We need a four-axis benchtop glue dispensing robot for small electronics and assembly shops. They run it themselves, two shifts a day, and pay for their own repairs, so one technician with hex keys has to be able to reach the wiring and fuses from above and tighten anything that stretches. It lays dots and beads from a 20 ml syringe (22 mm barrel, Luer lock needle). Reach is 300 x 300 x 100 mm, and the syringe turns through 360 degrees. The needle must also lean, set by hand anywhere from upright to 45 degrees. Speeds: 500 mm/s across the work, 300 mm/s up and down, 360 degrees a second turning. It should return to a taught point within 0.05 mm.

Work is loaded from the front. Fixtures weigh up to 5 kg with their parts, stand up to 60 mm tall and bolt down with M4 screws on a 38 mm grid. The head must carry 2 kg, because some customers hang their own valve there. Glue will drip, so keep it off whatever guides the motion. A power cut or an emergency stop must not let the head drop. The shops have 110 or 230 V sockets, so stay within 350 W, and air up to 7 bar in 4 mm tube. Operators teach it by hand at the machine, without a PC. Bench space is 700 wide, 700 deep and 750 high, leaving out the hand-held teaching unit. Two people lift it into place, so 45 kg at most.

We'll build about 200 a year. It's a mid-priced machine: cost matters, but not ahead of repairs. We're a small machine-building shop that cuts, bends, mills and turns metal, with two assemblers. There's no money for moulds or casting tools; a few small dies are the limit.

# The design

**What has to move, and how fast**

I take 5 m/s² as the working acceleration, which reaches 500 mm/s in 0.1 s and 25 mm. The fixture load is 5 kg on about 1.1 kg of table and carriage: 6.1 x 5 = 31 N. The head comes to an estimated 4.9 kg plus its 2 kg payload: 6.9 x 5 = 35 N. Up and down, about 3.45 kg hangs on the drive: 34 N at rest and 51 N when it starts upward. Friction adds an assumed 5 N to each axis.

**Who carries whom**

A bridge that travels over a still table would move the head, beam and uprights together, and would need driving at both sides. A single column with an arm leaves more open space, but a beam held at one end sags 16 times as much under an end load as the same beam resting on both ends does under a central one (L³/3 against L³/48). So the bridge stands still, the table runs fore and aft beneath it, and the head crosses it. At its front end the table's rear edge is 98 mm ahead of the head cover, which suits loading.

The table is only 166 x 130 mm; larger fixtures overhang it. The needle covers 204 mm behind the table's centre to 96 mm in front, and 167 mm left to 133 mm right. A full 300 mm fixture is therefore mounted off centre, and it hangs 89 mm behind the base at the rear end of travel.

**One module, used twice**

A ball screw of 10 mm lead would turn at 3000 rpm for 500 mm/s, where a stepper has little torque left. A toothed belt on a 20-tooth, 3 mm pulley moves 60 mm a turn, so 500 rpm is enough. The NEMA 23 motor gives 0.7 N m running, and 0.7 / 0.00955 = 73 N at the belt, nearly twice what either axis needs.

The beam and the Y bed are the same 6063 extrusion, 470 mm long and 80 mm wide. Between two milled rail seats lies a belt groove; the motor sits in a pocket behind it. One die serves 400 lengths a year. Each module has two 12 mm profile rails 47 mm apart, with four ball blocks. Even if the whole head and its payload, 68 N, hung on the R axis, 109 mm in front of the X rail seats, that would put 68 x 109 / 47 = 158 N on a pair of blocks, small for this size.

The belt is drawn to 45 N a strand, 14.5 mm from the motor's face: 2 x 45 x 14.5 = 1.3 N m at rest on a shaft rated for 1.5. The price is a strand that can go loose. With the carriage near the motor, the short strand takes nearly the whole load and slackens at about 48 N: above the 40 N needed, but below the motor's 125 N peak. A hard jam may skip teeth, and without encoders only homing will show it. The tight strand also loads the shaft: a start toward the motor from close beside it adds about 35 N, and (2 x 45 + 35) x 14.5 = 1.8 N m is above the rating. X and Y need motors with a higher one.

A jack screw draws each idler tight. For X, a key reaches it through a hole in the right upright.

**A head that does not fall**

Z uses the same motor size and pulley, so it has 73 N for the 56 N needed, and one 15 mm rail. With a 2 kg tool at the top of its travel, a belt drawn to 45 N a strand would load the motor's shaft with about 1.7 N m at rest, above the 1.5 it is rated for. So the Z belt is drawn to only 30 N a strand: (2 x 30 + 27) x 14.5 = 1.3 N m with the load. A start upward takes that to about 1.5, which leaves no margin: Z needs the higher rating too, and the motor's bearings are still to be tested. The brake test must also show that no tooth skips. A balance spring would add mass to X and still would not lock the slide, so I choose a power-off brake: 1.5 / 0.00955 = 157 N against 34 N. It closes with the stop circuit and on sagging supply.

**Aiming the needle**

If the needle's tip is off the turning axis, every turn moves the dot. I put the tip on the R axis and let the syringe tilt about that tip. Two dowels 31 mm apart run in an arc slot of 99 mm radius; a separate screw only clamps. With 0.03 mm of play in the slot, the tip wanders 0.03 x 99 / 31 = 0.1 mm when the tilt is reset. Below about 20 degrees the syringe would meet the shaft clamp, so a slider draws the holder 31 mm forward. There the tip circles the axis and the program has to correct for it.

The R shaft is 14 mm stainless steel in two 6001 bearings, driven 1:1 by a NEMA 17 motor. The holder and syringe, about 0.6 kg at 50 mm, need 0.0015 x 63 = 0.09 N m to reach speed in 0.1 s; 0.35 is available. A 2 kg tool added at the same radius would raise that to 0.41, so it must start more slowly. The air tube has no swivel, which limits R to one turn.

The holder sweeps a radius of up to about 108 mm. At the left end of X, the upright's corner lies 68 mm to the side of the axis and 86 mm behind it, which is 110 mm away. The 28 mm ribs on the X carriage give that distance; without them it would be 89 mm and the holder would strike. The margin is under 2 mm, and the flexible air tube may still brush the upright; its run there has to be worked out.

**Frame, skins and glue**

A welded sheet base would need machining after welding to bring the bridge square. I use two extruded side channels and two 40 x 20 mm aluminium cross members, located by dowels. The uprights are 25 x 80 mm hollow extrusions. Sharing 35 N, each sways 17.5 x 337.5³ / (12 x 69,000 x 76,300) = 0.011 mm if its ends stay square. That makes three dies in all.

Skins are laser-cut, bent and powder-coated steel, mostly 1.2 and 1.5 mm. Carriages, plates and the holder are milled from 6061, with most features reached from two sides and edge holes drilled in jigs; the R shaft and idler pins are turned. A fixed strip in front of the beam and a cover over the Y bed pass through their carriages and keep drips off the rails.

I buy rails, motors, drives, controller with pendant, power supply and air parts. The interface board is our own.

**Leads, air and access**

Head leads rise inside the left upright and cross in a drag chain of 38 mm bend radius. Regulator, valve and suck-back parts sit on one removable cover beside that upright, so they can be piped on the bench.

The frame is bolted up first, then the shell, the Y module built on the bench, and the tray of electrics from below. The table and its cover go on next, then the bridge with its finished X module, the head, air box, syringe holder and rear panel. Two 435 x 164 mm lids then close the deck; they open the electrics and the 24 V fuses from above.

**Check against the brief**

- Reach 300 x 300 x 100 mm and 360 degrees: met. With uprights 22.5 mm shorter, this needle would touch the bare table after 77.5 mm of Z. As they are, its raised tip stands 271 mm above the bench and the table 171, which leaves the full 100. Shorter tools stop above the bare table.
- Fixtures 60 mm tall: met, with 40 mm under the raised needle.
- Speeds: met on motor figures; R with an offset 2 kg tool needs a gentler start.
- Payloads 5 and 2 kg: met on drive force. At 5 m/s² the 2 kg puts 10 N sideways on the shaft's end and bends it about 0.045 mm, roughly double that at the needle. Heavy tools should take corners slowly.
- Return within 0.05 mm: to be tested. An assumed 5 N of friction displaces a 1.2 N m stepper by about 0.008 mm at the belt; belt and guides add to that.
- Lean 0 to 45 degrees: met, with the tip off axis when nearly upright.
- 20 ml syringe, M4 on a 38 mm grid, 4 mm tube: met by fit. 7 bar: within the regulator's and valve's ratings; the syringe's wall sees only 0.7 x 9.7 / 1.3 = 5 MPa, but its own rating and the fittings' have to be confirmed. Fixture screws may pass the table's underside by less than 1.5 mm, or they scrape the Y cover.
- No drop: holding is met, 157 N against 34 N, but the moment before it is missed. An emergency stop cuts the Z drive's supply while the brake is still closing, and nothing holds the slide until it grips. A delay relay has to keep the drive supplied for that time; the brake's closing time has to be measured and the relay matched to it. In a power cut the drive has only the charge left in the power supply. How far the head sinks in either case is to be tested.
- Drips: rails covered; to be tested with thin glue.
- 110 or 230 V, 350 W: met. The drives take 7 A at most and all else is fused at 2 A: 9 x 24 = 216 W, which leaves room for the supply's losses.
- Bench space: met for the machine itself. About 615 mm wide with the chain's bend at the right end, 595 deep, 703 high at the air tube. A full-size fixture takes the depth to about 675. The pendant's plug and lead, left out here with the pendant, need some 30 mm more in front.
- Mass under 45 kg: met, at an estimated 38 kg.
- Service with hex keys: partly met. Screws flush with the deck lids' thin sheet would need a cross-head driver, so the lids have hex button-head screws, with toothed washers that bite through the paint and earth them. The Y belt's jack screw faces forward beneath the deck, where a lid opening would admit only a short key; a plugged 10 mm hole in the sloping panel lets a straight one through. That idler's two clamp screws are loosened first, from above, with the table and the Y cover off. X's are behind the front strip, which slides out sideways, and Z's behind the head cover. The syringe comes out upward, so the head is lowered first. Reaching the fuses from above is missed for the mains fuse, which is in the inlet at the rear. Would the buyer accept it there, where the plug must come out first? If not, a holder under a deck lid has to be worked out, with its mains leads guarded.
- Teaching without a PC: met by the pendant.
- Two shifts a day: not shown. The life of the belts on their 20-tooth pulleys, and of the leads and tube in the chain, has to be worked out from the makers' figures.
- Mid-range price, and 200 a year with two assemblers: not costed or timed. Parts, machining and assembly hours have to be added up.

The model below has no delay relay for Z yet. That relay, the motors' shaft rating, the sums left open above and the buyer's answer on the mains fuse hold up the release.

design.py (build123d, millimetres) builds the pieces and their assembly, and ends with product, the parts list, where each made piece names the folder of its shop programs. Part 1 of 4:

FILE: design.py
"""Desktop glue dispensing robot: a table (Y) under a fixed bridge, a head (X), a slide (Z) and a turning syringe holder (R)."""

import math
from collections import defaultdict

from build123d import *


PX, NX, PY, NY, PZ, NZ = (1, 0, 0), (-1, 0, 0), (0, 1, 0), (0, -1, 0), (0, 0, 1), (0, 0, -1)
BOTH = (-1, 1)

# Stock and fasteners
SHEET, THIN, THICK, HEAVY = 1.52, 1.21, 1.9, 3.04
BEND_R = 1.5
RELIEF, CORNER_GAP = 2, 0.4
PLATE = 8
LEAD_IN = 0.5
PITCH = {3: 0.5, 4: 0.7, 5: 0.8, 6: 1}
CLEAR = {3: 3.4, 4: 4.5, 6: 6.6}
SPOT_FACE = {3: (6.5, 3.2), 4: (8, 4.4), 6: (10.5, 6.5)}
CLINCH = {3: (4.2, 6.3, 1.5), 4: (5.4, 7.9, 2)}
DOWEL_D, DOWEL_L, DOWEL_OUT, DOWEL_DEPTH = 4, 12, 5, 8.5
SHORT_DOWEL_L, SHORT_DOWEL_OUT = 8, 2.3
DOWEL_TIGHT, DOWEL_SLIP = 3.98, 4.03
WASHER_M4_T = 0.8

# Travels
TRAVEL, Z_TRAVEL = 300, 100
HEAD_X, Z_UP, R_TURN, TILT_MAX = 56, 20, 12, 45
TILT = 21  # about a needle tip that is centred on the R axis

# Base: y = 0 is the uprights' front face
HALF_W, FRONT_Y, REAR_Y = 235, -460, 125
FOOT_H, FOOT_D, DECK_Z = 15, 30, 135
NOSE_Z, STEP_Z, PLINTH_Y, LIP = 88, 46, -441, 20
PANEL_LEAN = 40
PANEL_TOP_Y = FRONT_Y + (DECK_Z - NOSE_Z) * math.tan(math.radians(PANEL_LEAN))
FLOOR_Z, BACK_Y = FOOT_H + SHEET, REAR_Y - SHEET
SHELL_LINE = [(BACK_Y, DECK_Z), (PANEL_TOP_Y, DECK_Z), (FRONT_Y, NOSE_Z), (FRONT_Y, STEP_Z), (PLINTH_Y, STEP_Z), (PLINTH_Y, FOOT_H), (PLINTH_Y + LIP, FOOT_H)]
SIDE_WEB, SIDE_FLANGE, SIDE_TOP_W, SIDE_FOOT_W = 9, 6, 20, 50
CROSS_W, CROSS_H, CROSS_Y, CROSS_BOLTS = 40, 20, (-330, -15), 12
FEET = [(s * 195, y, FOOT_H) for s in BOTH for y in (-400, 90)]
TRAY_SCREWS = [(s * 215, y, FOOT_H) for s in BOTH for y in (-370, -225, -80, 65)]
LIP_SCREWS = [(s * 215, PLINTH_Y + 12, FOOT_H) for s in BOTH]
TAB_H, TRAY_LIP = 19, (320, 11)  # the tray's front lip stops short of the rocker and the pendant's socket
REAR_END_SCREWS = [(s * (HALF_W - SIDE_WEB / 2), REAR_Y, z) for s in BOTH for z in (40, 110)]
REAR_TOP_SCREWS, REAR_LOW_SCREWS = ([(x, REAR_Y, z) for x in (-100, 100)] for z in (DECK_Z - 12, FOOT_H + 12))
LID_Y, LID_L, LID_SIDES, LID_R, LID_GAP = sum(CROSS_Y) / 2, 435, (62, 226), 3, 0.3  # flush lids over the electrics
LID_SCREW_X, LID_SCREW_PITCH, LID_WASHER_T = (LID_SIDES[0] + 5.5, LID_SIDES[1] - 5.5), 380, 0.4
LEDGE_X, LEDGE_TOP_W, LEDGE_FOOT_W, LEDGE_SCREW_X, DRIVER_WAY = 44, 30, 19, 56, 8

# Controls: on the sloped panel as (x, distance down the slope)
PANEL_HOLE, LAMP_HOLE = 16.2, 6.2
*BUTTONS, STOP = [(81 + 38 * k, 29) for k in range(4)]
LAMPS = [(46, 18), (46, 39)]
ROCKER, ROCKER_CUT = (182, PLINTH_Y, 31), (22, 19)
D_SOCKET, D_CUT, D_SCREWS = (-187, PLINTH_Y, 26), (18, 10), 25
PLINTH_ROOM = (204, -416)
INLET, INLET_CUT, INLET_SCREWS = (165, REAR_Y, 62), (27.5, 31.5), 36  # IEC 60320 C14
SOCKETS = [(x, REAR_Y, 62) for x in (-35, 0, 35)]
FAN, FAN_SIZE, FAN_DEPTH, FAN_SCREWS = (-150, REAR_Y, 72), 60, 15, 50

# Electrics on the tray
SUPPLY, SUPPLY_SIZE, SUPPLY_SCREWS = (124, -32, FLOOR_Z), (115, 215, 30), (50, 150)
DRIVES, DRIVE_SIZE, DRIVE_SCREWS = [(-171 + 31 * k, -105, FLOOR_Z) for k in range(4)], (25, 100, 70), 112
CONTROLLER, CONTROLLER_SIZE, CONTROLLER_SCREWS = (-134, -243, FLOOR_Z), (96, 120, 25), (76, 130)
BOARD_SIZE, BOARD_T, BOARD_SCREWS, BOARD_POST = (100, 110), 1.6, (90, 100), 8
BOARD = (125, -235, FOOT_H + BOARD_POST)
BOARD_PLUGS = {"supply": (22, 46), "fan": (42, 25), **{f"{axis} drive": (-42, 12 * k) for k, axis in enumerate("ZRXY")}, "brake": (-42, -12), "valve": (-42, -22), "controller": (-42, -37),
               "run lamp": (-14, -48), "reset": (2, -48), "stop": (16, -48), "power lamp": (32, -48)}
BOARD_PLUG_H, SIGNAL_PLUG_H = {"supply": 10, "drive": 11}, 7
EARTH, SHELL_EARTH, REAR_EARTH, FRAME_EARTH = (140, 102, FOOT_H), (135, PLINTH_Y + 12, FOOT_H), (115, REAR_Y, 62), (204, -110, FLOOR_Z + SIDE_FLANGE)
TRUNKING_SIZE, TRUNKING_Y, TRUNKING_Z = (12, 200, 20), (-280, -40), 38
LUG_T, TOOTHED_T, NUT_T, STUD_L = 0.8, 0.5, 3.2, 15
VENTS, VENT_SIZE = [(x, -365) for x in range(-120, 121, 12)], (5, 50)

# Linear module, the same for X and Y: X runs along it from the motor, Z = 0 is the rail seat
MODULE_L, MODULE_W, MODULE_BACK, LIP_H = 2 * HALF_W, 80, -57, 12
SEAT_T, WALL, BACK_T, SEAT_STOCK = 6, 3, 4, 0.5
GROOVE_W, GROOVE_Z, MOTOR_Z = 30, -25, -30
PORT_Y, PORT_Z, PORT_BOSS = 33, (-14, -43), 11
PORTS = [(s * PORT_Y, z) for s in BOTH for z in PORT_Z]
END_DOWELS = [(s * PORT_Y, -5) for s in BOTH]
RAIL_Y, RAIL_W, RAIL_H, RAIL_L, RAIL_PITCH = 23.5, 12, 8, 400, 25  # MGN12
BLOCK_SIZE, BLOCK_SCREWS, BLOCK_THREAD, BLOCK_PITCH = (45.4, 27, 13), (20, 20), 3.5, 48  # MGN12H
MOTOR_S, IDLER_S, MOTOR_POCKET, POCKET_R = -200, 190, 58, 5.5
NEMA23, NEMA23_L, NEMA23_SCREWS, NEMA23_PILOT, PULLEY_WAY = 56.4, 56, 47.14, 38.1, 27
NEMA23_SHAFT, BRAKE_D, BRAKE_L = (8, 24), 48, 34
PILOT_PLAY, PILOT_DEPTH = 0.1, 2
NEMA17, NEMA17_L, NEMA17_SCREWS, NEMA17_PILOT = 42.3, 40, 31, 22
PULLEY_TEETH, BELT_PITCH, PULLEY_D, FLANGE_D, FLANGE_T, PULLEY_W = 20, 3, 18.3, 22, 1, 16  # HTD 3M
# The X and Y belts are drawn to 45 N a strand, and Z's, which carries a load, to 30. Each runs 14.5 from its motor's face: 1.3 N m at rest on a shaft that is rated for 1.5
BELT_Z, BELT_W, BELT_T = MOTOR_Z + 14.5, 15, 1.3
TENSION_W, TENSION_T, TENSION_ENDS, TENSION_SCREW_Y, TENSION_SLOT = 29.2, 7.5, (14, 30), 9.5, (5, 3.6)
ROOF_W, ROOF_T, ROOF_NOSE, ROOF_Z = 12, 7, -7, BELT_Z + 11
LUG_ENDS, LUG_H, JACK_Z, JACK_THREAD = (33, 41), 11.5, 7.5, 13
IDLER_BEARING, PIN_COLLAR_D, PIN_HOLE, PIN_FLANGE = (5, 11, 5), 7, 6.5, (10, 1.5)  # 685
ANCHOR_L, ANCHOR_BACK, ANCHOR_FOOT, ANCHOR_LEDGE = 36, -4, -24, (-6.5, 2)
ANCHOR_FACE, BELT_GAP = PULLEY_D / 2 - 0.05, 1.1  # the clamp squeezes the belt's back to this gap
ANCHOR_SCREWS, CLAMP_SCREWS = [(s * 7, 2.5) for s in BOTH], [(x, -3) for x in (-12, 0, 12)]
CARRIAGE_L, CARRIAGE_Z = 98, BLOCK_SIZE[2]
SWITCH_GAP, SWITCH_SCREWS, FLAG_SCREWS = 10, (9, 16), (9, 16)
BUFFER_D, BUFFER_L, BUFFER_Z, OVERTRAVEL = 10, 10, CARRIAGE_Z + PLATE / 2, 1
STOP_L, STOP_WALL, STOP_FOOT, STOP_SCREWS = 24, 7, 10, (11.5, 20)

# Y axis
BED_Y, BED_Z = -140, 127
SADDLE_W, CHEEK, CHEEK_H = 122, 8, 15
TABLE_SIZE, TABLE_GRID = (166, 130), 38
TABLE_SCREWS = [(a * 42, b * (SADDLE_W - CHEEK) / 2) for a in BOTH for b in BOTH]
Y_COVER_W, Y_COVER_ENDS, Y_COVER_H, Y_SKIRT, Y_COVER_R = 100, (-405, 118), 26.5, 15.5, 3
SKIRT_GROOVE = (8, 3)
END_BLOCK, END_BLOCK_SCREWS = (90, 10), 20
KNOB_X, KNOB_H = 38, 8.5

# Bridge
UPRIGHT_W, UPRIGHT_D, UPRIGHT_TOP, UPRIGHT_WALLS = 25, 80, 524.5, (4, 6)
UPRIGHT_BOLT_Z = (35, 115)
UPRIGHT_BOLTS, UPRIGHT_DOWELS = ([(y, z) for y in ys for z in UPRIGHT_BOLT_Z] for ys in ((15, 65), (UPRIGHT_D / 2,)))
BEAM_Y, BEAM_Z = 23, 485.5  # so high that the raised needle stands Z's whole travel above the table
STRIP_SIZE = (511, 66)
STRIP_SCREWS = [(a * 251, 0, BEAM_Z + b * 16.5) for a in BOTH for b in BOTH]
CARRIAGE_W, RIB_H = 90, 28  # the ribs hold the head so far forward that the syringe holder turns clear of the uprights
RIB_Y = (CARRIAGE_W - PLATE) / 2
RIB_SCREWS, RIB_DOWELS = [(a * 43, b * RIB_Y) for a in BOTH for b in BOTH], [(0, b * RIB_Y) for b in BOTH]
WIRE_X, LOW_WAY, LOW_WAY_SIZE, HIGH_WAY_Z, HIGH_WAY_SIZE = -249, (40, 92), (52, 20), 486.5, (9, 38)
HOME_WAY, VALVE_WAY, WIRE_HOLE = (BEAM_Y - 5.5, BEAM_Z - RAIL_Y), (28, 468.5), 7
BOX_POST_L = 40
BOX_SIZE, BOX_X, BOX_POSTS = (120, 64, BOX_POST_L + THIN), -200, [(-155, BEAM_Z - 18), (-155, BEAM_Z + 18), (-239, BEAM_Z - 18)]  # X motor cover
BOX_WAY_Y, BOX_WAY_SIZE = 101, (11, 31)
CHAIN_H, CHAIN_W, CHAIN_R, CHAIN_LINKS, CHAIN_END = 18.5, 30, 38, 30, 20
CHAIN_Y, CHAIN_FROM, CHAIN_BEND_X, CHAIN_TO = 68, -197, 190, (119, 613.5)
CHAIN_SCREWS, CHAIN_SCREW_Y, CHAIN_LIFT = (6, 13), BEAM_Y - PORT_Z[1], 3.5
TIE_W, TIE_T, TIE_SPAN, LOW_TIE_X, HIGH_TIE_X, BUNDLE_H = 2.5, 0.8, CHAIN_W - 1.6, CHAIN_FROM - sum(CHAIN_SCREWS) / 2, 58, 5

# Head: origin at the middle of the head plate's front face, level with the cover's underside
HEAD_Y, HEAD_Z = BEAM_Y - CARRIAGE_Z - 2 * PLATE - RIB_H, 423.5
COVER_W, COVER_H, COVER_FRONT, COVER_BACK, COVER_R, COVER_SCREWS = 103, 258, -93, 7.5, 35, (10, 76, 207)
HEAD_PLATE_W, HEAD_PLATE_ENDS = 99.8, (2, 253)
R_X, R_Y = -17, -52
Z_RAIL_W, Z_RAIL_H, Z_RAIL_L, Z_RAIL_PITCH, Z_RAIL_Z = 15, 10, 190, 40, 109  # MGN15
Z_BLOCK_SIZE, Z_BLOCK_SCREWS, Z_BLOCK_THREAD, Z_BLOCK_PITCH = (42.1, 32, 16), (20, 25), 4, 44  # MGN15C
Z_RAIL_DOWELS = [(R_X - (Z_RAIL_W + DOWEL_D) / 2, Z_RAIL_Z + s * 60) for s in BOTH]  # the rail is pushed against these
Z_BELT_X, Z_MOTOR_Z, Z_IDLER_Z, Z_ANCHOR_Z = 22, 223, 52, 167
Z_CHANNEL = PLATE - GROOVE_Z + MOTOR_Z  # leaves the same wall under the pulley as the modules have
Z_SWITCH_X, Z_STOP_X, NOTCH_X, NOTCH_H = -39, -11, -30, 11
LOW_STOP_D, LOW_STOP_H, LOW_STOP_COLLAR = 14, 15, (8, 11)
SHAFT_WAY, FILLER_SCREWS = 19, [(R_X + s * 5, PLATE / 2) for s in BOTH]
BRACKET_ENDS, BRACKET_SCREWS = (-48, -10), [(x, 173) for x in (-41, -17)]

# Slide: origin on the R axis under the bearing housing
SLIDE_W, SLIDE_H, SLIDE_BLOCKS_Z = 52, 95, 52
SLIDE_Z = Z_RAIL_Z + Z_TRAVEL / 2 - Z_UP - SLIDE_BLOCKS_Z
SLIDE_FACE = -R_Y - Z_BLOCK_SIZE[2] - PLATE
R_BEARING, HOUSING_W, HOUSING_H, HOUSING_R, HOUSING_LIP, HOUSING_MOUTH = (12, 28, 8), 34, 50, 3, 3, 22  # 6001
SLIDE_SCREW_X = 21
HOUSING_SCREWS, HOUSING_DOWELS = ([(s * SLIDE_SCREW_X, z) for s in BOTH for z in heights] for heights in ((8, HOUSING_H - 8), (HOUSING_H / 2,)))
RETAINER_SCREWS, SPACER_D, TOP_SPACER_L = 26, 16, 9
WAVE_SPRING, WAVE_FREE = (22, 27.5, 1.5), 3  # it presses the upper outer ring down with 100 N and takes the play out of both bearings
BEARINGS_TOP = HOUSING_H - WAVE_SPRING[2]
R_FLAG_Z, R_FLAG_R, FLAG_FLAT = BEARINGS_TOP + TOP_SPACER_L, 17, 5.2
ARM_Z, ARM_ENDS, ARM_FOOT, ARM_SCREWS, ARM_SINK, ARM_REACH = 74, (61.5, 93), 10, 6, 5, 47
STOP_TAB_SIDES, STOP_TAB_GAP, STOP_TAB_R = (-30, -19), 2, 4  # the motor shelf's tab, which lands on the lower stop
COUPLING_D, COUPLING_L, COUPLING_Z = 20, 25, 66
SHAFT_D, SHAFT_THREAD_END, SHAFT_STUB_D, SHAFT_TOP = 14, 65, 8, 78
CLIP_LIFT, MOTOR_CLIP_Z, HOUSING_CLIP, R_SOCKET_ENDS = 4.3, 118, (6, 43), (29, 37)

# Syringe holder: origin on the R axis at the top of the clamp
HOLDER_Z, SHAFT_GRIP, SHAFT_FLAT = 398.5, 30, 5
SHAFT_END = HOLDER_Z - SHAFT_GRIP - HEAD_Z - SLIDE_Z
CLAMP_W, CLAMP_H, CLAMP_T, CLAMP_BORE, CAP_T, CAP_GAP = 33, 34, 11, SHAFT_D + 0.04, 9, 1
CAP_SCREWS = [(a * 11.5, -CLAMP_H / 2 + b * 11.5) for a in BOTH for b in BOTH]
# The arc plate hangs on a slider under the clamp's tail. Set back, it has the needle's tip on the R axis; drawn forward, it lets the syringe stand upright before the clamp
TAIL_SIDES, TAIL_END, TAIL_T, TAIL_R, CENTRING = (-5, CLAMP_W / 2), 63, 9, 7, (-2, 31)
SLIDER_L, SLIDER_ENDS_H, SLIDER_DOWELS, SLIDER_SCREW, TRACK_DEPTH = 34, (28, 12), (8, 30), 22, 2.5
TRACK_X = sum(TAIL_SIDES) / 2
# Arc plate, cradle and syringe: origin at the needle's tip; on the cradle, Z runs along the needle
TIP_Z, CRADLE_FACE, CRADLE_T, ARC_T = -147.5, 14, 6, 6
ARC_FACE, ARC_BACK = CRADLE_FACE + CRADLE_T, CRADLE_FACE + CRADLE_T + ARC_T
ARC_IN, ARC_SLOT_R, ARC_OUT, ARC_PAD = 85, 99, 112.5, (-15.5, 80, 16)
GUIDE_ANGLES, LOCK_ANGLE = (-7, 11), 7.5  # two dowels, 31 apart, guide the cradle in the slot; the screw only clamps it
ARC_END = GUIDE_ANGLES[1] + TILT_MAX + 2.5
ARC_RECESS_W, ARC_RECESS_DEPTH, SLOT_NUT_W, SLOT_NUT_T, SLOT_NUT_ANGLE = 8.6, 3.6, 8, 3.42, 6
ARC_SCREWS = [(x, z) for x in (-1.5, 10.5) for z in (90.5, 107)]  # the upper pair sits over the slot
CRADLE_W, CRADLE_NECK_W, CRADLE_STEP, CRADLE_TOP, CRADLE_LOBE = 32, 26, 59, 128, (23, 92, 103)
RING_T, RING_Z, RING_W, RING_FRONT, SEAT_Z, SEAT_W, SEAT_FRONT = 9, 75, 34, 17, 23, 21, 9
RING_SCREWS, SEAT_SCREWS = [(s * 13, RING_Z) for s in BOTH], [(s * 6.5, SEAT_Z) for s in BOTH]
BARREL_D, BARREL_TOP, NOZZLE_D = 22, 116, 9.5
SLEEVE_T, SLEEVE_W, SLEEVE_BORE, SLEEVE_SLIT = 0.76, 6, BARREL_D - 0.1, 22  # as the set screw closes it on the barrel; the slit is in degrees
SEAT_BORE, SEAT_CONE = NOZZLE_D + 0.2, 1.3
RING_BORE, RING_GROOVE_D, RING_GROOVE_W = BARREL_D + 0.3, BARREL_D + 2 * SLEEVE_T + 0.08, 6.35  # the groove keeps the sleeve in the ring when the syringe is changed

# Air box: origin at the middle of its front face, Z toward the rear
AIR_SIZE, AIR_GAP = (68, 162, 80), 3
AIR_X, AIR_Z = -HALF_W - UPRIGHT_W - AIR_SIZE[0] / 2, 445.5
GAUGE_Z, THROTTLE_Z, REGULATOR_Z = 487.5, 446.5, 403.5
AIR_OUT, AIR_IN, SILENCER = (-285, 50), (-285, 62), (-313, 62)
AIR_TAB, AIR_SCREWS = 15, [(-270, y) for y in (15, 65)]
AIR_MOUNTS = [(15, 407.5), (65, 407.5), (15, 492.5)]
VALVE, VALVE_SIZE, VENTURI, VENTURI_SIZE, AIR_PART_SCREWS = (48, 457.5), (18, 30, 55), (70, 430.5), (12, 12, 44), 22  # as (y, z) on the cover's outer wall

# Pendant: origin at its lower end, Y along it, Z out of its face
PENDANT_X, PENDANT_LEAN, PENDANT_L, PENDANT_T, PENDANT_SPLIT = -231.5, 39, 170, 28, -7
PENDANT_SIDE = [(34, 5, 8), (32.5, 63, 60), (35, 80, 25), (47.5, 97, 16), (47.5, 165, 9)]
SCREEN, SCREEN_Y = (56, 41), 128
KEY_X = [12.4 * (k - 1.5) for k in range(4)]
KEYS = {(11, 8): [(KEY_X[0], 96), (KEY_X[3], 96)], (17, 8): [(0, 96)], (10.6, 9): [(x, 63 + 11 * k) for x in KEY_X for k in range(3)], (10.6, 7.4): [(x, 25 + 9 * k) for x in KEY_X for k in range(4)]}
PLUG_L, BOOT_L, THUMB_D = 27, 20, 5

UP, DOWN = (Align.CENTER, Align.CENTER, Align.MIN), (Align.CENTER, Align.CENTER, Align.MAX)
CUT = Mode.SUBTRACT


# Features


def facing(points, way):
    return [Location(Plane(point, z_dir=way)) for point in points]


def grid(dx, dy, x=0, y=0):
    return [(x + a * dx / 2, y + b * dy / 2) for a in BOTH for b in BOTH]


def on_z(points, z):
    return [(x, y, z) for x, y in points]


def on_y(points, y):
    return [(x, y, z) for x, z in points]


def on_x(points, x):
    return [(x, y, z) for y, z in points]


def moved(point, way, by):
    return tuple(Vector(point) + Vector(way) * by)


def polar(radius, angle):
    """A point at an angle from upright."""
    return radius * math.sin(math.radians(angle)), radius * math.cos(math.radians(angle))


def across_x(x):
    """Sketch plane whose coordinates are y and z; it extrudes toward +X."""
    return Plane.YZ.offset(x)


def across_y(y):
    """Sketch plane whose coordinates are x and z; it extrudes toward -Y."""
    return Plane.XZ.offset(-y)


def across_z(z):
    return Plane.XY.offset(z)


def outline(corners):
    """A polygon whose corners (u, v, radius) are rounded where they have a radius."""
    with BuildSketch(mode=Mode.PRIVATE) as sketch:
        Polygon(*[corner[:2] for corner in corners], align=None)
        for u, v, radius in (corner for corner in corners if len(corner) > 2 and corner[2]):
            fillet(sketch.vertices().sort_by_distance((u, v, 0))[0], radius)
    return sketch.sketch


def prism(plane, corners, depth, mode=Mode.ADD):
    extrude(plane * outline(corners), depth, dir=plane.z_dir, mode=mode)


def pads(plane, centres, width, height, depth, radius=0, mode=Mode.ADD):
    with BuildSketch(plane, mode=Mode.PRIVATE) as sketch:
        with Locations(*centres):
            if radius * 2 >= min(width, height):
                SlotOverall(max(width, height), min(width, height), rotation=0 if width > height else 90)
            elif radius:
                RectangleRounded(width, height, radius)
            else:
                Rectangle(width, height)
    extrude(sketch.sketch, depth, dir=plane.z_dir, mode=mode)


def block(xs, ys, zs, mode=Mode.ADD):
    with Locations(tuple(sum(ends) / 2 for ends in (xs, ys, zs))):
        Box(*(abs(b - a) for a, b in (xs, ys, zs)), mode=mode)


def span(size, middle=0):
    return middle - size / 2, middle + size / 2


def boss(points, way, d, height):
    with Locations(*facing(points, way)):
        Cylinder(d / 2, height, align=UP)


def turned(corners, mode=Mode.ADD):
    """A body of revolution about Z from (radius, z) corners."""
    revolve(Plane.XZ * outline(corners), Axis.Z, mode=mode)


def hexagon(flats, z, height, mode=Mode.ADD):
    with BuildSketch(across_z(z), mode=Mode.PRIVATE) as sketch:
        RegularPolygon(flats / 2, 6, major_radius=False)
    extrude(sketch.sketch, height, mode=mode)


def drill(points, way, d, depth):
    """Holes in the face that looks along way."""
    with Locations(*facing(points, way)):
        Cylinder(d / 2, depth, align=DOWN, mode=CUT)


def sink(points, way, d, depth):
    """A 90 degree cone at the mouth of holes of diameter d."""
    with Locations(*facing(points, way)):
        Cone(d / 2, d / 2 + depth, depth, align=DOWN, mode=CUT)


def tap(points, way, size, depth):
    """Blind threads, drilled three pitches deeper."""
    drill(points, way, size, depth)
    drill(points, way, size - PITCH[size], depth + 3 * PITCH[size])


def counterbore(points, way, size, depth, head=None):
    drill(points, way, CLEAR[size], depth)
    drill(points, way, SPOT_FACE[size][0], head or SPOT_FACE[size][1])


def countersink(points, way, size, depth):
    drill(points, way, CLEAR[size], depth)
    sink(points, way, CLEAR[size], (2.24 * size - CLEAR[size]) / 2)


def reamed(points, way, d, depth):
    drill(points, way, d, depth)
    sink(points, way, d, 0.3)


def beside(line, gap):
    """The line that runs at a gap to the left of another."""
    points = [Vector(p[0], p[1]) for p in line]
    lefts = [Vector(0, 0, 1).cross(b - a).normalized() for a, b in zip(points, points[1:])]
    shifts = [(a + b) / (1 + a.dot(b)) for a, b in zip([lefts[0], *lefts], [*lefts, lefts[-1]])]
    return [((p + s * gap).X, (p + s * gap).Y) for p, s in zip(points, shifts)]


def bent(plane, line, thickness, depth, radius=BEND_R):
    """Bent sheet that lies to the left of a line; a corner may name its own inside radius."""
    near, far = [p[:2] for p in line], beside(line, thickness)
    for k in range(1, len(line) - 1):
        (ax, ay), (bx, by), (cx, cy) = (p[:2] for p in line[k - 1:k + 2])
        inside = line[k][2] if len(line[k]) > 2 else radius
        left = (bx - ax) * (cy - by) > (by - ay) * (cx - bx)
        near[k] += (inside + thickness * left,)
        far[k] += (inside + thickness * (not left),)
    prism(plane, near + far[::-1], depth)


def pan(width, length, walls, thickness=THIN, radius=BEND_R):
    """Sheet on z = 0 with walls of the given heights at -X, +X, -Y and +Y; the X walls close the corners."""
    edge = radius + thickness
    xs, ys = ([s * (size / 2 - edge * bool(h)) for s, h in zip(BOTH, pair)] for size, pair in ((width, walls[:2]), (length, walls[2:])))
    block(xs, ys, (0, thickness))
    for s, high_x, high_y in zip(BOTH, walls[:2], walls[2:]):
        if high_x:
            bent(across_y(ys[1]), [(0, 0), (s * width / 2, 0), (s * width / 2, high_x)][::s], thickness, ys[1] - ys[0], radius)
            block((s * width / 2, s * (width / 2 - thickness)), span(length), (edge + 0.5, high_x))
        if high_y:
            bent(across_x(xs[0]), [(0, 0), (s * length / 2, 0), (s * length / 2, high_y)][::s], thickness, xs[1] - xs[0], radius)
            block([k * (width / 2 - (thickness + CORNER_GAP) * bool(h)) for k, h in zip(BOTH, walls[:2])], (s * length / 2, s * (length / 2 - thickness)), (edge + 0.5, high_y))


# Frames of the sub-assemblies

X_MODULE = Location(Plane((0, BEAM_Y, BEAM_Z), x_dir=PX, z_dir=NY))
Y_MODULE = Location(Plane((0, BED_Y, BED_Z), x_dir=NY, z_dir=PZ))
X_CARRIAGE, SADDLE = X_MODULE * Pos(HEAD_X, 0, 0), Y_MODULE * Pos(TRAVEL / 2, 0, 0)
HEAD = Pos(HEAD_X, HEAD_Y, HEAD_Z)
Z_DRIVE = Location(Plane((Z_BELT_X, GROOVE_Z + Z_CHANNEL, 0), x_dir=NZ, z_dir=NY))
SLIDE = HEAD * Pos(R_X, R_Y, SLIDE_Z)
SPINDLE = SLIDE * Rot(0, 0, R_TURN)
HOLDER = SPINDLE * Pos(0, 0, SHAFT_END + SHAFT_GRIP)
ARC = HOLDER * Pos(0, 0, TIP_Z)
CRADLE = ARC * Rot(0, TILT, 0)
PANEL = Location(Plane((0, PANEL_TOP_Y, DECK_Z), x_dir=PX, z_dir=(0, *polar(1, PANEL_LEAN - 90))))
AIR_BOX = Location(Plane((AIR_X, 0, AIR_Z), x_dir=PX, z_dir=PY))
AIR_WALL = Location(Plane((-HALF_W - UPRIGHT_W, (AIR_SIZE[2] + AIR_GAP) / 2, AIR_Z), x_dir=PY, z_dir=NX))
MOTOR_BOX = Location(Plane((BOX_X, UPRIGHT_D + BOX_SIZE[2], BEAM_Z), x_dir=PX, z_dir=NY))
Y_COVER = Location(Plane((0, sum(Y_COVER_ENDS) / 2, DECK_Z + Y_COVER_H), x_dir=PY, z_dir=NZ))
DECK_HALVES = [Pos(0, LID_Y, 0) * Rot(0, 0, turn) for turn in (0, 180)]


def pendant_frame():
    sin, cos = polar(1, PENDANT_LEAN)
    nose = BEND_R + SHEET
    nose_y, nose_z = FRONT_Y + nose, NOSE_Z - nose * math.tan(math.radians(PANEL_LEAN / 2))
    z = PLUG_L * cos + THUMB_D / 2 * sin
    return Location(Plane((PENDANT_X, nose_y - (PENDANT_T / 2 + nose + (nose_z - z) * sin) / cos, z), x_dir=PX, z_dir=(0, -cos, sin)))


PENDANT = pendant_frame()


def world(frame, *points):
    return [tuple((frame * Pos(*point)).position) for point in points]


def local(frame, *points):
    return world(frame.inverse(), *points)


def heading(frame, way):
    return tuple(round(v, 6) + 0 for v in Vector(world(frame, way)[0]) - frame.position)


# Patterns that two pieces share

RAIL_SCREWS = [(RAIL_PITCH * (k - 7.5), 0) for k in range(16)]
Z_RAIL_SCREWS = [(Z_RAIL_PITCH * k, 0) for k in range(-2, 3)]
RAIL_SEATS = [(x, s * RAIL_Y) for s in BOTH for x, _ in RAIL_SCREWS]
BLOCK_SEATS = grid(BLOCK_PITCH, 2 * RAIL_Y)
CARRIAGE_SCREWS = [p for seat in BLOCK_SEATS for p in grid(*BLOCK_SCREWS, *seat)]
SLIDE_SCREWS = [p for s in BOTH for p in grid(*Z_BLOCK_SCREWS[::-1], 0, SLIDE_BLOCKS_Z + s * Z_BLOCK_PITCH / 2)]
END_STOPS = [Pos(s * ((TRAVEL + CARRIAGE_L) / 2 + OVERTRAVEL + BUFFER_L), RAIL_Y, 0) * Rot(0, 0, 90 - 90 * s) for s in BOTH]
Z_STOP = Location(Plane((Z_STOP_X, 0, SLIDE_Z + SLIDE_H + PLATE + Z_UP + OVERTRAVEL + BUFFER_L), x_dir=PZ, z_dir=NY))
STOP_HOLES = [(x, 0, 0) for x in STOP_SCREWS]
LOW_STOP = (R_X + sum(STOP_TAB_SIDES) / 2, SLIDE_Z + SLIDE_H + Z_UP - Z_TRAVEL - OVERTRAVEL - LOW_STOP_D / 2)
HOME_SWITCH = Pos(-(TRAVEL + CARRIAGE_L) / 2 - SWITCH_GAP, -RAIL_Y, 0)
Z_SWITCH = Location(Plane((Z_SWITCH_X, 0, SLIDE_Z + SLIDE_H + PLATE + Z_UP + SWITCH_GAP), x_dir=NZ, z_dir=NY))
R_SWITCH = Location(Plane((0, SLIDE_FACE, R_FLAG_Z + 0.6), x_dir=PX, z_dir=NY))
SWITCH_HOLES = [(-x, 0, 0) for x in SWITCH_SCREWS]
HOME_FLAG = Pos(-CARRIAGE_L / 2, -RAIL_Y, CARRIAGE_Z + PLATE / 2)
Z_FLAG = Location(Plane((Z_SWITCH_X - R_X, SLIDE_FACE + PLATE / 2, SLIDE_H + PLATE), x_dir=NZ, z_dir=NY))
FLAG_HOLES = [(0, y, 0) for y in FLAG_SCREWS]
CROSS_Z = BED_Z + MODULE_BACK - CROSS_H / 2
BED_SCREWS = [(s * PORT_Y, y) for y in CROSS_Y for s in BOTH]
# A key passes the sloped panel here, on its way to the Y belt's jack screw
PANEL_KEY, KEY_HOLE = (0, (DECK_Z - BED_Z - GROOVE_Z - JACK_Z) / math.cos(math.radians(PANEL_LEAN))), 10
BEAM_BOLTS, BEAM_DOWELS, KEY_WAY = ([(BEAM_Y - z, BEAM_Z + y) for y, z in spots] for spots in (PORTS, END_DOWELS, [(0, GROOVE_Z + JACK_Z)]))
LEDGE_SCREWS = [(LEDGE_SCREW_X, y - LID_Y) for y in CROSS_Y]
LEDGE_NUTS, LID_THREADS = ([(x, s * LID_SCREW_PITCH / 2) for s in BOTH] for x in LID_SCREW_X)
UPRIGHT_CAP_SCREWS = [(0, y) for y in (UPRIGHT_WALLS[1] / 2, UPRIGHT_D - UPRIGHT_WALLS[1] / 2)]
END_BLOCK_Y = [end - s * (THIN + END_BLOCK[1] / 2) for s, end in zip(BOTH, Y_COVER_ENDS)]
DECK_NUTS = [(s * END_BLOCK_SCREWS, y) for y in END_BLOCK_Y for s in BOTH]
TRAY_NUTS = [(x, y + s * DRIVE_SCREWS / 2) for x, y, _ in DRIVES for s in BOTH] + grid(*CONTROLLER_SCREWS, *CONTROLLER[:2])
FAN_HOLES, INLET_HOLES = grid(FAN_SCREWS, FAN_SCREWS, FAN[0], FAN[2]), [(INLET[0] + s * INLET_SCREWS / 2, INLET[2]) for s in BOTH]
CHAIN_LOW_SCREWS, CHAIN_TOP_SCREWS = ([(end - x, CHAIN_SCREW_Y) for x in CHAIN_SCREWS] for end in (CHAIN_FROM, CHAIN_TO[0]))
ARM_HOLES = [(SLIDE_SCREW_X, ARM_Z + s * ARM_SCREWS) for s in BOTH]
SHELF_SCREWS = [(s * SLIDE_SCREW_X, SLIDE_FACE + PLATE / 2) for s in BOTH]
AIR_HOLES = {"gauge": (GAUGE_Z, 36), "throttle": (THROTTLE_Z, 12), "regulator": (REGULATOR_Z, 26)}
AIR_PART_HOLES = [(y, z + s * AIR_PART_SCREWS / 2) for y, z in (VALVE, VENTURI) for s in BOTH]


def tension_holes(idler, parts=(TENSION_ENDS, LUG_ENDS)):
    """The threads in the floor that hold an idler's block and its lug."""
    return [(idler + sum(ends) / 2, s * TENSION_SCREW_Y) for ends in parts for s in BOTH]


# Base


def side_section(side):
    """The channel's section as (x, z), its web outward."""
    top, web = DECK_Z - SHEET, HALF_W - SIDE_WEB
    corners = [(HALF_W, FLOOR_Z, 0), (HALF_W, top, 0), (HALF_W - SIDE_TOP_W, top, 0), (HALF_W - SIDE_TOP_W, top - SIDE_FLANGE, 1), (web, top - SIDE_FLANGE, 3),
               (web, FLOOR_Z + SIDE_FLANGE, 3), (HALF_W - SIDE_FOOT_W, FLOOR_Z + SIDE_FLANGE, 1), (HALF_W - SIDE_FOOT_W, FLOOR_Z, 0)]
    return [(side * x, z, r) for x, z, r in corners]


def side_nose():
    """The side member's front end as (y, z), just inside the shell."""
    line = beside(SHELL_LINE, SHEET + 0.2)
    slope = Vector(*line[1]) - Vector(*line[2])
    start = Vector(*line[1]) + slope * (3 / slope.Y)
    return [(start.X, start.Y, 0), (*line[2], 2), (*line[3], 2), (*line[4], BEND_R + SHEET + 0.2), (line[5][0], FLOOR_Z + 2, 0), (line[5][0] + 5, FLOOR_Z - 3, 0)]


def side_member(side):
    out, nose = (side, 0, 0), side_nose()
    with BuildPart() as member:
        prism(across_y(BACK_Y), side_section(side), BACK_Y - FRONT_Y)
        prism(across_x(-HALF_W), [*nose, (FRONT_Y - 10, nose[-1][1]), (FRONT_Y - 10, nose[0][1])], 2 * HALF_W, CUT)
        countersink([(side * HALF_W, y + s * CROSS_BOLTS, CROSS_Z) for y in CROSS_Y for s in BOTH], out, 6, SIDE_WEB)
        drill([(side * HALF_W, y, CROSS_Z) for y in CROSS_Y], out, DOWEL_SLIP, SIDE_WEB)
        drill(on_x(UPRIGHT_BOLTS, side * HALF_W), out, 6, SIDE_WEB)
        reamed(on_x(UPRIGHT_DOWELS, side * HALF_W), out, DOWEL_TIGHT, SIDE_WEB)
        drill([(side * x, LID_Y + y, DECK_Z - SHEET) for x, y in LID_THREADS], PZ, 3, SIDE_FLANGE)
        drill([(x, y, FLOOR_Z) for x, y, _ in TRAY_SCREWS + LIP_SCREWS], NZ, 4, SIDE_FLANGE)
        drill([(x, y, FLOOR_Z) for x, y, _ in FEET], NZ, 6, SIDE_FLANGE)
        tap([(x, BACK_Y, z) for x, _, z in REAR_END_SCREWS], PY, 4, 8)
        # The foot is cut back behind the pendant's socket and the rocker
        block((side * PLINTH_ROOM[0], 0), (FRONT_Y, PLINTH_ROOM[1]), (FOOT_H, DECK_Z), CUT)
        if side < 0:
            pads(across_x(-HALF_W), [LOW_WAY], *LOW_WAY_SIZE, SIDE_WEB, LOW_WAY_SIZE[1] / 2, CUT)
        else:
            drill([FRAME_EARTH], PZ, 4, SIDE_FLANGE)
    return member.part


def make_left_side_member():
    return side_member(-1)


def make_right_side_member():
    return side_member(1)


def make_cross_member():
    half = HALF_W - SIDE_WEB
    with BuildPart() as member:
        with BuildSketch(Plane.YZ):
            Rectangle(CROSS_W, CROSS_H)
        extrude(amount=half, both=True)
        drill([(s * PORT_Y, 0, CROSS_H / 2) for s in BOTH], PZ, CLEAR[6], CROSS_H)
        reamed([(0, 0, CROSS_H / 2)], PZ, DOWEL_TIGHT, DOWEL_DEPTH)
        tap([(s * LEDGE_SCREW_X, 0, CROSS_H / 2) for s in BOTH], PZ, 4, 8)
        for end in BOTH:
            tap([(end * half, s * CROSS_BOLTS, 0) for s in BOTH], (end, 0, 0), 6, 18)
            reamed([(end * half, 0, 0)], (end, 0, 0), DOWEL_TIGHT, DOWEL_DEPTH)
    return member.part


def make_base_shell():
    tab, edge = HALF_W - SIDE_TOP_W - 3, BEND_R + SHEET
    with BuildPart() as shell:
        bent(across_x(-HALF_W), SHELL_LINE, SHEET, 2 * HALF_W)
        # The rear tab takes the rear panel's upper screws
        pads(across_z(DECK_Z), [(s * (tab + RELIEF / 2), BACK_Y) for s in BOTH], RELIEF, 2 * (edge + RELIEF), -SHEET, RELIEF / 2, CUT)
        block(span(2 * tab), (BACK_Y - edge, BACK_Y), (DECK_Z - SHEET, DECK_Z), CUT)
        bent(across_x(-tab), [(BACK_Y, DECK_Z - TAB_H), (BACK_Y, DECK_Z), (BACK_Y - 10, DECK_Z)], SHEET, 2 * tab)
        drill([(x, BACK_Y, z) for x, _, z in REAR_TOP_SCREWS], PY, CLINCH[4][0], SHEET)
        # The Y module stands in the deck
        pads(across_z(DECK_Z), [(0, BED_Y)], MODULE_W + 3, MODULE_L + 3, -SHEET, 2, CUT)
        drill(on_z(DECK_NUTS, DECK_Z), PZ, CLINCH[4][0], SHEET)
        pads(across_z(DECK_Z), [(s * sum(LID_SIDES) / 2, LID_Y) for s in BOTH], LID_SIDES[1] - LID_SIDES[0] + 2 * LID_GAP, LID_L + 2 * LID_GAP, -SHEET, LID_R + LID_GAP, CUT)
        for spots, d in (([*BUTTONS, STOP], PANEL_HOLE), (LAMPS, LAMP_HOLE), ([PANEL_KEY], KEY_HOLE)):
            with Locations(*[PANEL * Pos(x, -down, 0) for x, down in spots]):
                Cylinder(d / 2, 4 * SHEET, mode=CUT)
        pads(across_y(PLINTH_Y), [ROCKER[::2]], *ROCKER_CUT, -SHEET, mode=CUT)
        pads(across_y(PLINTH_Y), [D_SOCKET[::2]], *D_CUT, -SHEET, 2, CUT)
        drill([moved(D_SOCKET, PX, s * D_SCREWS / 2) for s in BOTH], NY, 3.2, SHEET)
        drill(LIP_SCREWS, NZ, CLEAR[4], SHEET)
        drill([SHELL_EARTH], NZ, 4, SHEET)
    return shell.part


def make_deck_ledge():
    """Stands on the cross members beside the Y bed, and carries the deck's edge and a lid."""
    foot, top = CROSS_Z + CROSS_H / 2, DECK_Z - SHEET
    with BuildPart() as ledge:
        bent(across_y(LID_L / 2), [(LEDGE_X + LEDGE_TOP_W, top), (LEDGE_X, top), (LEDGE_X, foot), (LEDGE_X + LEDGE_FOOT_W, foot)], SHEET, LID_L)
        drill(on_z(LEDGE_SCREWS, foot), NZ, CLEAR[4], SHEET)
        drill(on_z(LEDGE_SCREWS, top), PZ, DRIVER_WAY, SHEET)
        drill(on_z(LEDGE_NUTS, top), PZ, CLINCH[3][0], SHEET)
    return ledge.part


def make_deck_lid():
    screws = on_z(LEDGE_NUTS + LID_THREADS, SHEET)
    with BuildPart() as lid:
        with BuildSketch():
            with Locations((sum(LID_SIDES) / 2, 0)):
                RectangleRounded(LID_SIDES[1] - LID_SIDES[0], LID_L, LID_R)
        extrude(amount=SHEET)
        drill(screws, PZ, CLEAR[3], SHEET)
    return lid.part


def make_tray():
    front, lip, tab, edge = PLINTH_Y + LIP + 0.5, TRAY_LIP[0] / 2, HALF_W - SIDE_FOOT_W - 5, BEND_R + SHEET
    with BuildPart() as tray:
        with BuildSketch(across_z(FOOT_H)):
            with Locations((0, (front + BACK_Y) / 2)):
                Rectangle(2 * HALF_W, BACK_Y - front)
            for half, y in ((lip, front), (tab, BACK_Y)):
                with Locations((0, y)):
                    Rectangle(2 * half, 2 * edge, mode=CUT)
                with Locations(*[(s * (half + RELIEF / 2), y) for s in BOTH]):
                    SlotOverall(2 * (edge + RELIEF), RELIEF, rotation=90, mode=CUT)
        extrude(amount=SHEET)
        bent(across_x(-lip), [(front, FOOT_H + TRAY_LIP[1]), (front, FOOT_H), (front + 10, FOOT_H)], SHEET, 2 * lip)
        bent(across_x(-tab), [(BACK_Y - 10, FOOT_H), (BACK_Y, FOOT_H), (BACK_Y, FOOT_H + TAB_H)], SHEET, 2 * tab)
        pads(across_z(FOOT_H), VENTS, *VENT_SIZE, SHEET, VENT_SIZE[0] / 2, CUT)
        drill(TRAY_SCREWS + on_z(grid(*SUPPLY_SCREWS, *SUPPLY[:2]), FOOT_H), NZ, CLEAR[4], SHEET)
        drill(FEET, NZ, CLEAR[6], SHEET)
        drill(on_z(TRAY_NUTS + grid(*BOARD_SCREWS, *BOARD[:2]), FOOT_H), NZ, CLINCH[3][0], SHEET)
        drill([EARTH], NZ, 4, SHEET)
        drill([(x, BACK_Y, z) for x, _, z in REAR_LOW_SCREWS], PY, CLINCH[4][0], SHEET)
    return tray.part


def make_rear_panel():
    with BuildPart() as panel:
        with BuildSketch(across_y(REAR_Y)):
            with Locations((0, (FOOT_H + DECK_Z) / 2)):
                RectangleRounded(2 * HALF_W, DECK_Z - FOOT_H, 1.5)
            with Locations(INLET[::2]):
                RectangleRounded(*INLET_CUT, 2, mode=CUT)
        extrude(amount=SHEET)
        drill([FAN], PY, FAN_SIZE - 3, SHEET)
        drill(REAR_END_SCREWS + REAR_TOP_SCREWS + REAR_LOW_SCREWS + on_y(FAN_HOLES, REAR_Y), PY, CLEAR[4], SHEET)
        drill(on_y(INLET_HOLES, REAR_Y), PY, CLEAR[3], SHEET)
        drill(SOCKETS, PY, PANEL_HOLE, SHEET)
        drill([REAR_EARTH], PY, 4, SHEET)
    return panel.part


def make_interface_board():
    with BuildPart() as board:
        with BuildSketch():
            RectangleRounded(*BOARD_SIZE, 2)
            with GridLocations(*BOARD_SCREWS, 2, 2):
                Circle(1.6, mode=CUT)
        extrude(amount=BOARD_T)
    return board.part


# Linear modules


def module_section(seat=0):
    """The extrusion of the beam and the Y bed: rail seats, belt groove, three chambers and four screw ports."""
    half, groove, shoulder = MODULE_W / 2, GROOVE_W / 2, RAIL_Y + RAIL_W / 2
    side = [(half, MODULE_BACK, 1), (half, LIP_H, 1), (half - 2.4, LIP_H, 1), (half - 2.4, 2, 0), (shoulder - seat, 2, 0), (shoulder - seat, seat, 0), (groove, seat, 0), (groove, GROOVE_Z, 0)]
    with BuildSketch(mode=Mode.PRIVATE) as section:
        add(outline(side + [(-y, z, r) for y, z, r in side[::-1]]))
        with Locations(*[(s * (half + groove) / 2, (GROOVE_Z - SEAT_T) / 2) for s in BOTH]):
            RectangleRounded(half - groove - 2 * WALL, -GROOVE_Z - SEAT_T, 1.5, mode=CUT)
        with Locations((0, (MOTOR_Z + MODULE_BACK + BACK_T) / 2)):
            RectangleRounded(MODULE_W - 2 * WALL, MOTOR_Z - MODULE_BACK - BACK_T, 1.5, mode=CUT)
        for port, wall in zip(PORT_Z, (-SEAT_T / 2, MODULE_BACK + 1)):
            far = port + math.copysign(PORT_BOSS / 2, port - wall)
            with Locations(*[(s * PORT_Y, (wall + far) / 2) for s in BOTH]):
                RectangleRounded(PORT_BOSS, abs(far - wall), 2.5)
        with Locations(*PORTS):
            Circle((6 - PITCH[6]) / 2, mode=CUT)
    return section.sketch


def module_profile():
    """What the beam and the Y bed have in common; called inside their parts."""
    extrude(across_x(-MODULE_L / 2) * module_section(), MODULE_L, dir=PX)
    drill(on_z(RAIL_SEATS, 0) + world(HOME_SWITCH, *SWITCH_HOLES) + [hole for stop in END_STOPS for hole in world(stop, *STOP_HOLES)], PZ, 3, SEAT_T)
    drill(on_z(tension_holes(IDLER_S), GROOVE_Z), PZ, 3, GROOVE_Z - MOTOR_Z)
    pads(across_z(MODULE_BACK), [(MOTOR_S, 0)], MOTOR_POCKET, MOTOR_POCKET, MOTOR_Z - MODULE_BACK, POCKET_R, CUT)
    motor_seat((MOTOR_S, 0, MOTOR_Z), NZ, GROOVE_Z - MOTOR_Z, on_z(grid(NEMA23_SCREWS, NEMA23_SCREWS, MOTOR_S), MOTOR_Z))


def motor_seat(centre, way, wall, screws):
    """NEMA 23 face: pilot recess, a way for the pulley, four threads."""
    drill([centre], way, NEMA23_PILOT + PILOT_PLAY, PILOT_DEPTH)
    sink([centre], way, NEMA23_PILOT + PILOT_PLAY, 0.4)
    drill([centre], way, PULLEY_WAY, wall)
    drill(screws, way, 4, wall)


def make_y_bed():
    with BuildPart() as bed:
        module_profile()
        tap(local(Y_MODULE, *on_z(BED_SCREWS, BED_Z + MODULE_BACK)), NZ, 6, 10.5)
        reamed(local(Y_MODULE, *[(0, y, BED_Z + MODULE_BACK) for y in CROSS_Y]), NZ, DOWEL_SLIP, BACK_T)
    return bed.part


def make_beam():
    with BuildPart() as beam:
        module_profile()
        for end in BOTH:
            drill(on_x(PORTS, end * MODULE_L / 2), (end, 0, 0), 6, 15)
            reamed(on_x(END_DOWELS, end * MODULE_L / 2), (end, 0, 0), DOWEL_TIGHT, DOWEL_DEPTH)
        drill(local(X_MODULE, *on_y(BOX_POSTS[:2], UPRIGHT_D)), NZ, 4, BACK_T)
        drill(local(X_MODULE, *on_z(CHAIN_LOW_SCREWS, BEAM_Z + MODULE_W / 2)), PY, 3, MODULE_W / 2 - PORT_Y)
    return beam.part


def carriage_plate(width, rib_h):
    """A plate on four ball blocks, with a rib along each side; called inside the carriage and the saddle."""
    top = CARRIAGE_Z + PLATE
    side = [(width / 2, CARRIAGE_Z), (width / 2, top + rib_h), (width / 2 - CHEEK, top + rib_h), (width / 2 - CHEEK, top)]
    prism(across_x(-CARRIAGE_L / 2), side + [(-y, z) for y, z in side[::-1]], CARRIAGE_L)
    counterbore(on_z(CARRIAGE_SCREWS, top), PZ, 3, PLATE)
    counterbore(on_z(ANCHOR_SCREWS, top), PZ, 4, PLATE)
    tap(world(HOME_FLAG, *FLAG_HOLES), NX, 3, 6)


def make_saddle():
    with BuildPart() as saddle:
        carriage_plate(SADDLE_W, CHEEK_H)
        # The cover's skirts run in these grooves
        pads(across_z(CARRIAGE_Z + PLATE), [(0, s * (SADDLE_W / 2 - CHEEK - SKIRT_GROOVE[0] / 2)) for s in BOTH], CARRIAGE_L, SKIRT_GROOVE[0], -SKIRT_GROOVE[1], mode=CUT)
        tap(on_z(TABLE_SCREWS, CARRIAGE_Z + PLATE + CHEEK_H), PZ, 4, 8)
    return saddle.part


def make_x_carriage():
    top = CARRIAGE_Z + PLATE + RIB_H
    with BuildPart() as carriage:
        carriage_plate(CARRIAGE_W, RIB_H)
        tap(on_z(RIB_SCREWS, top), PZ, 4, 8)
        reamed(on_z(RIB_DOWELS, top), PZ, DOWEL_TIGHT, DOWEL_DEPTH)
    return carriage.part


def make_table():
    with BuildPart() as table:
        with BuildSketch():
            RectangleRounded(*TABLE_SIZE[::-1], 1.5)
            with GridLocations(TABLE_GRID, TABLE_GRID, 4, 5):
                Circle(2, mode=CUT)
        extrude(amount=PLATE)
        counterbore(on_z(TABLE_SCREWS, PLATE), PZ, 4, PLATE)
    return table.part

def make_y_cover():
    length = Y_COVER_ENDS[1] - Y_COVER_ENDS[0]
    with BuildPart() as cover:
        pan(length, Y_COVER_W, (Y_COVER_H - 0.3, Y_COVER_H - 0.3, Y_SKIRT, Y_SKIRT), radius=Y_COVER_R)
        for end in BOTH:
            drill([(end * length / 2, s * KNOB_X, Y_COVER_H - KNOB_H) for s in BOTH], (end, 0, 0), CLEAR[4], THIN)
    return cover.part


def make_end_block():
    height = Y_COVER_H - THIN - Y_COVER_R
    with BuildPart() as end:
        with BuildSketch():
            Rectangle(*END_BLOCK)
        extrude(amount=height)
        counterbore([(s * END_BLOCK_SCREWS, 0, height) for s in BOTH], PZ, 4, height, height - 12)
        drill([(s * KNOB_X, END_BLOCK[1] / 2, KNOB_H) for s in BOTH], PY, 4, END_BLOCK[1])
    return end.part


def make_stop_block():
    """Holds a buffer in line with the carriage's plate; x = 0 is the buffer's seat."""
    top = BUFFER_Z + BUFFER_D / 2
    with BuildPart() as stop:
        prism(across_y(RAIL_W / 2), [(0, 0), (STOP_L, 0), (STOP_L, STOP_FOOT), (STOP_WALL, STOP_FOOT), (STOP_WALL, top), (0, top)], RAIL_W)
        drill([moved(hole, PZ, STOP_FOOT) for hole in STOP_HOLES], PZ, CLEAR[3], STOP_FOOT)
        drill([(0, 0, BUFFER_Z)], NX, 4, STOP_WALL)
    return stop.part


def make_tension_block():
    """The idler hangs from its roof; the origin lies on the groove's floor, under the idler."""
    (near, far), under = TENSION_ENDS, ROOF_Z - GROOVE_Z
    with BuildPart() as slider:
        with BuildSketch():
            with Locations(((near + far) / 2, 0)):
                Rectangle(far - near, TENSION_W)
            with Locations(*tension_holes(0, [TENSION_ENDS])):
                SlotCenterToCenter(*TENSION_SLOT, mode=CUT)
        extrude(amount=TENSION_T)
        prism(across_y(ROOF_W / 2), [(near, 0), (far, 0), (far, under + ROOF_T), (ROOF_NOSE, under + ROOF_T), (ROOF_NOSE, under), (near, under)], ROOF_W)
        reamed([(0, 0, under)], NZ, PIN_HOLE, ROOF_T)
        tap([(far, 0, JACK_Z)], PX, 3, JACK_THREAD)
    return slider.part


def make_tension_lug():
    length = LUG_ENDS[1] - LUG_ENDS[0]
    with BuildPart() as lug:
        with BuildSketch():
            Rectangle(length, TENSION_W)
            with Locations(*[(0, s * TENSION_SCREW_Y) for s in BOTH]):
                Circle(CLEAR[3] / 2, mode=CUT)
        extrude(amount=LUG_H)
        drill([(length / 2, 0, JACK_Z)], PX, CLEAR[3], length)
    return lug.part


PIN_COLLAR_L = ROOF_Z - BELT_Z - IDLER_BEARING[2]
PIN_TOP = PIN_COLLAR_L + 2 * IDLER_BEARING[2] - 0.1
PIN_PRESS_D, PIN_PRESS_L = PIN_HOLE + 0.03, ROOF_T - 0.5
PIN_CHAMFER, PIN_THREAD_L = 0.3, 7


def make_idler_pin():
    press, seat, collar, flange, step = PIN_PRESS_D / 2, IDLER_BEARING[0] / 2, PIN_COLLAR_D / 2, PIN_FLANGE[0] / 2, PIN_FLANGE[1]
    with BuildPart() as pin:
        turned([(0, -PIN_PRESS_L), (press - LEAD_IN, -PIN_PRESS_L), (press, LEAD_IN - PIN_PRESS_L), (press, 0), (flange, 0), (flange, step), (collar, step),
                (collar, PIN_COLLAR_L), (seat, PIN_COLLAR_L), (seat, PIN_TOP - PIN_CHAMFER), (seat - PIN_CHAMFER, PIN_TOP), (0, PIN_TOP)])
        tap([(0, 0, PIN_TOP)], PZ, 3, PIN_THREAD_L)
    return pin.part


ANCHOR_GROOVES = [(BELT_PITCH * k, BELT_Z - 1) for k in range(-5, 6)]
ANCHOR_GROOVE = (1.984, BELT_W + 4.4, 1.2)  # cut with a 5/64 inch end mill


def make_belt_anchor():
    ledge, (low, high) = ANCHOR_FACE + BELT_GAP, ANCHOR_LEDGE
    with BuildPart() as anchor:
        prism(across_x(-ANCHOR_L / 2), [(ANCHOR_BACK, ANCHOR_FOOT), (ANCHOR_FACE, ANCHOR_FOOT), (ANCHOR_FACE, low), (ledge, low), (ledge, high), (ANCHOR_FACE, high),
                                        (ANCHOR_FACE, CARRIAGE_Z), (ANCHOR_BACK, CARRIAGE_Z)], ANCHOR_L)
        # The belt's teeth lie in these grooves
        pads(across_y(ANCHOR_FACE), ANCHOR_GROOVES, *ANCHOR_GROOVE, ANCHOR_GROOVE[0] / 2, CUT)
        drill(on_y(CLAMP_SCREWS, ledge), PY, 3, ledge - ANCHOR_BACK)
        tap(on_z(ANCHOR_SCREWS, CARRIAGE_Z), PZ, 4, 8)
    return anchor.part


def make_belt_clamp():
    top = ANCHOR_LEDGE[1]
    with BuildPart() as clamp:
        with BuildSketch():
            with Locations((0, (top + ANCHOR_FOOT) / 2)):
                RectangleRounded(ANCHOR_L, top - ANCHOR_FOOT, 1.5)
        extrude(amount=HEAVY)
        countersink(on_z(CLAMP_SCREWS, 0), NZ, 3, HEAVY)
    return clamp.part


def make_home_flag():
    with BuildPart() as flag:
        bent(across_z(-3.5), [(-14, -THIN / 2), (0, -THIN / 2), (0, FLAG_SCREWS[1] + 4)], THIN, 7)
        block((-14, -5), span(THIN), (-8, 0))
        drill(FLAG_HOLES, PX, CLEAR[3], THIN)
    return flag.part


# Bridge


def upright_section():
    with BuildSketch(mode=Mode.PRIVATE) as section:
        with Locations((0, UPRIGHT_D / 2)):
            RectangleRounded(UPRIGHT_W, UPRIGHT_D, 1)
            RectangleRounded(UPRIGHT_W - 2 * UPRIGHT_WALLS[0], UPRIGHT_D - 2 * UPRIGHT_WALLS[1], 1, mode=CUT)
    return section.sketch


def upright(side):
    """Origin on the bench, under the middle of its front face."""
    x, out, wall, ends = side * (HALF_W + UPRIGHT_W / 2), (side, 0, 0), UPRIGHT_WALLS[0], UPRIGHT_WALLS[1]
    with BuildPart() as post:
        extrude(across_z(FOOT_H) * upright_section(), UPRIGHT_TOP - FOOT_H)
        counterbore(on_x(UPRIGHT_BOLTS + BEAM_BOLTS, side * UPRIGHT_W / 2), out, 6, UPRIGHT_W, wall)
        reamed(on_x(UPRIGHT_DOWELS + BEAM_DOWELS, -side * UPRIGHT_W / 2), (-side, 0, 0), DOWEL_SLIP, wall)
        drill([(sx - x, y, z) for sx, y, z in STRIP_SCREWS], NY, 3, ends)
        tap(on_z(UPRIGHT_CAP_SCREWS, UPRIGHT_TOP), PZ, 3, 7)
        if side < 0:
            pads(across_x(UPRIGHT_W / 2), [LOW_WAY], *LOW_WAY_SIZE, -wall, LOW_WAY_SIZE[1] / 2, CUT)
            pads(across_y(UPRIGHT_D), [(WIRE_X - x, HIGH_WAY_Z)], *HIGH_WAY_SIZE, ends, HIGH_WAY_SIZE[0] / 2, CUT)
            drill(on_x([HOME_WAY], UPRIGHT_W / 2), PX, WIRE_HOLE, wall)
            drill(on_x([VALVE_WAY], -UPRIGHT_W / 2), NX, WIRE_HOLE, wall)
            drill(on_x(AIR_MOUNTS, -UPRIGHT_W / 2), NX, 4, wall)
            tap([(BOX_POSTS[2][0] - x, UPRIGHT_D, BOX_POSTS[2][1])], PY, 4, 7)
        else:
            # A key reaches the X belt's jack screw through both walls
            drill(on_x(KEY_WAY, UPRIGHT_W / 2), PX, WIRE_HOLE, UPRIGHT_W)
    return post.part


def make_left_upright():
    return upright(-1)


def make_right_upright():
    return upright(1)


def make_upright_cap():
    with BuildPart() as cap:
        with BuildSketch():
            with Locations((0, UPRIGHT_D / 2)):
                RectangleRounded(UPRIGHT_W, UPRIGHT_D, 1)
            with Locations(*UPRIGHT_CAP_SCREWS):
                Circle(1.6, mode=CUT)
        extrude(amount=THIN)
    return cap.part


def make_front_strip():
    with BuildPart() as strip:
        with BuildSketch():
            RectangleRounded(*STRIP_SIZE, 1)
            with Locations(*[(x, z - BEAM_Z) for x, _, z in STRIP_SCREWS]):
                Circle(CLEAR[3] / 2, mode=CUT)
        extrude(amount=THICK)
    return strip.part


def make_motor_cover():
    width, height, depth = BOX_SIZE
    with BuildPart() as cover:
        pan(width, height, [depth - 0.3] * 4)
        drill(local(MOTOR_BOX, *on_y(BOX_POSTS, UPRIGHT_D + depth)), NZ, CLEAR[4], THIN)
        pads(across_y(height / 2), [(WIRE_X - BOX_X, UPRIGHT_D + depth - BOX_WAY_Y)], *BOX_WAY_SIZE, THIN, BOX_WAY_SIZE[0] / 2, CUT)
    return cover.part
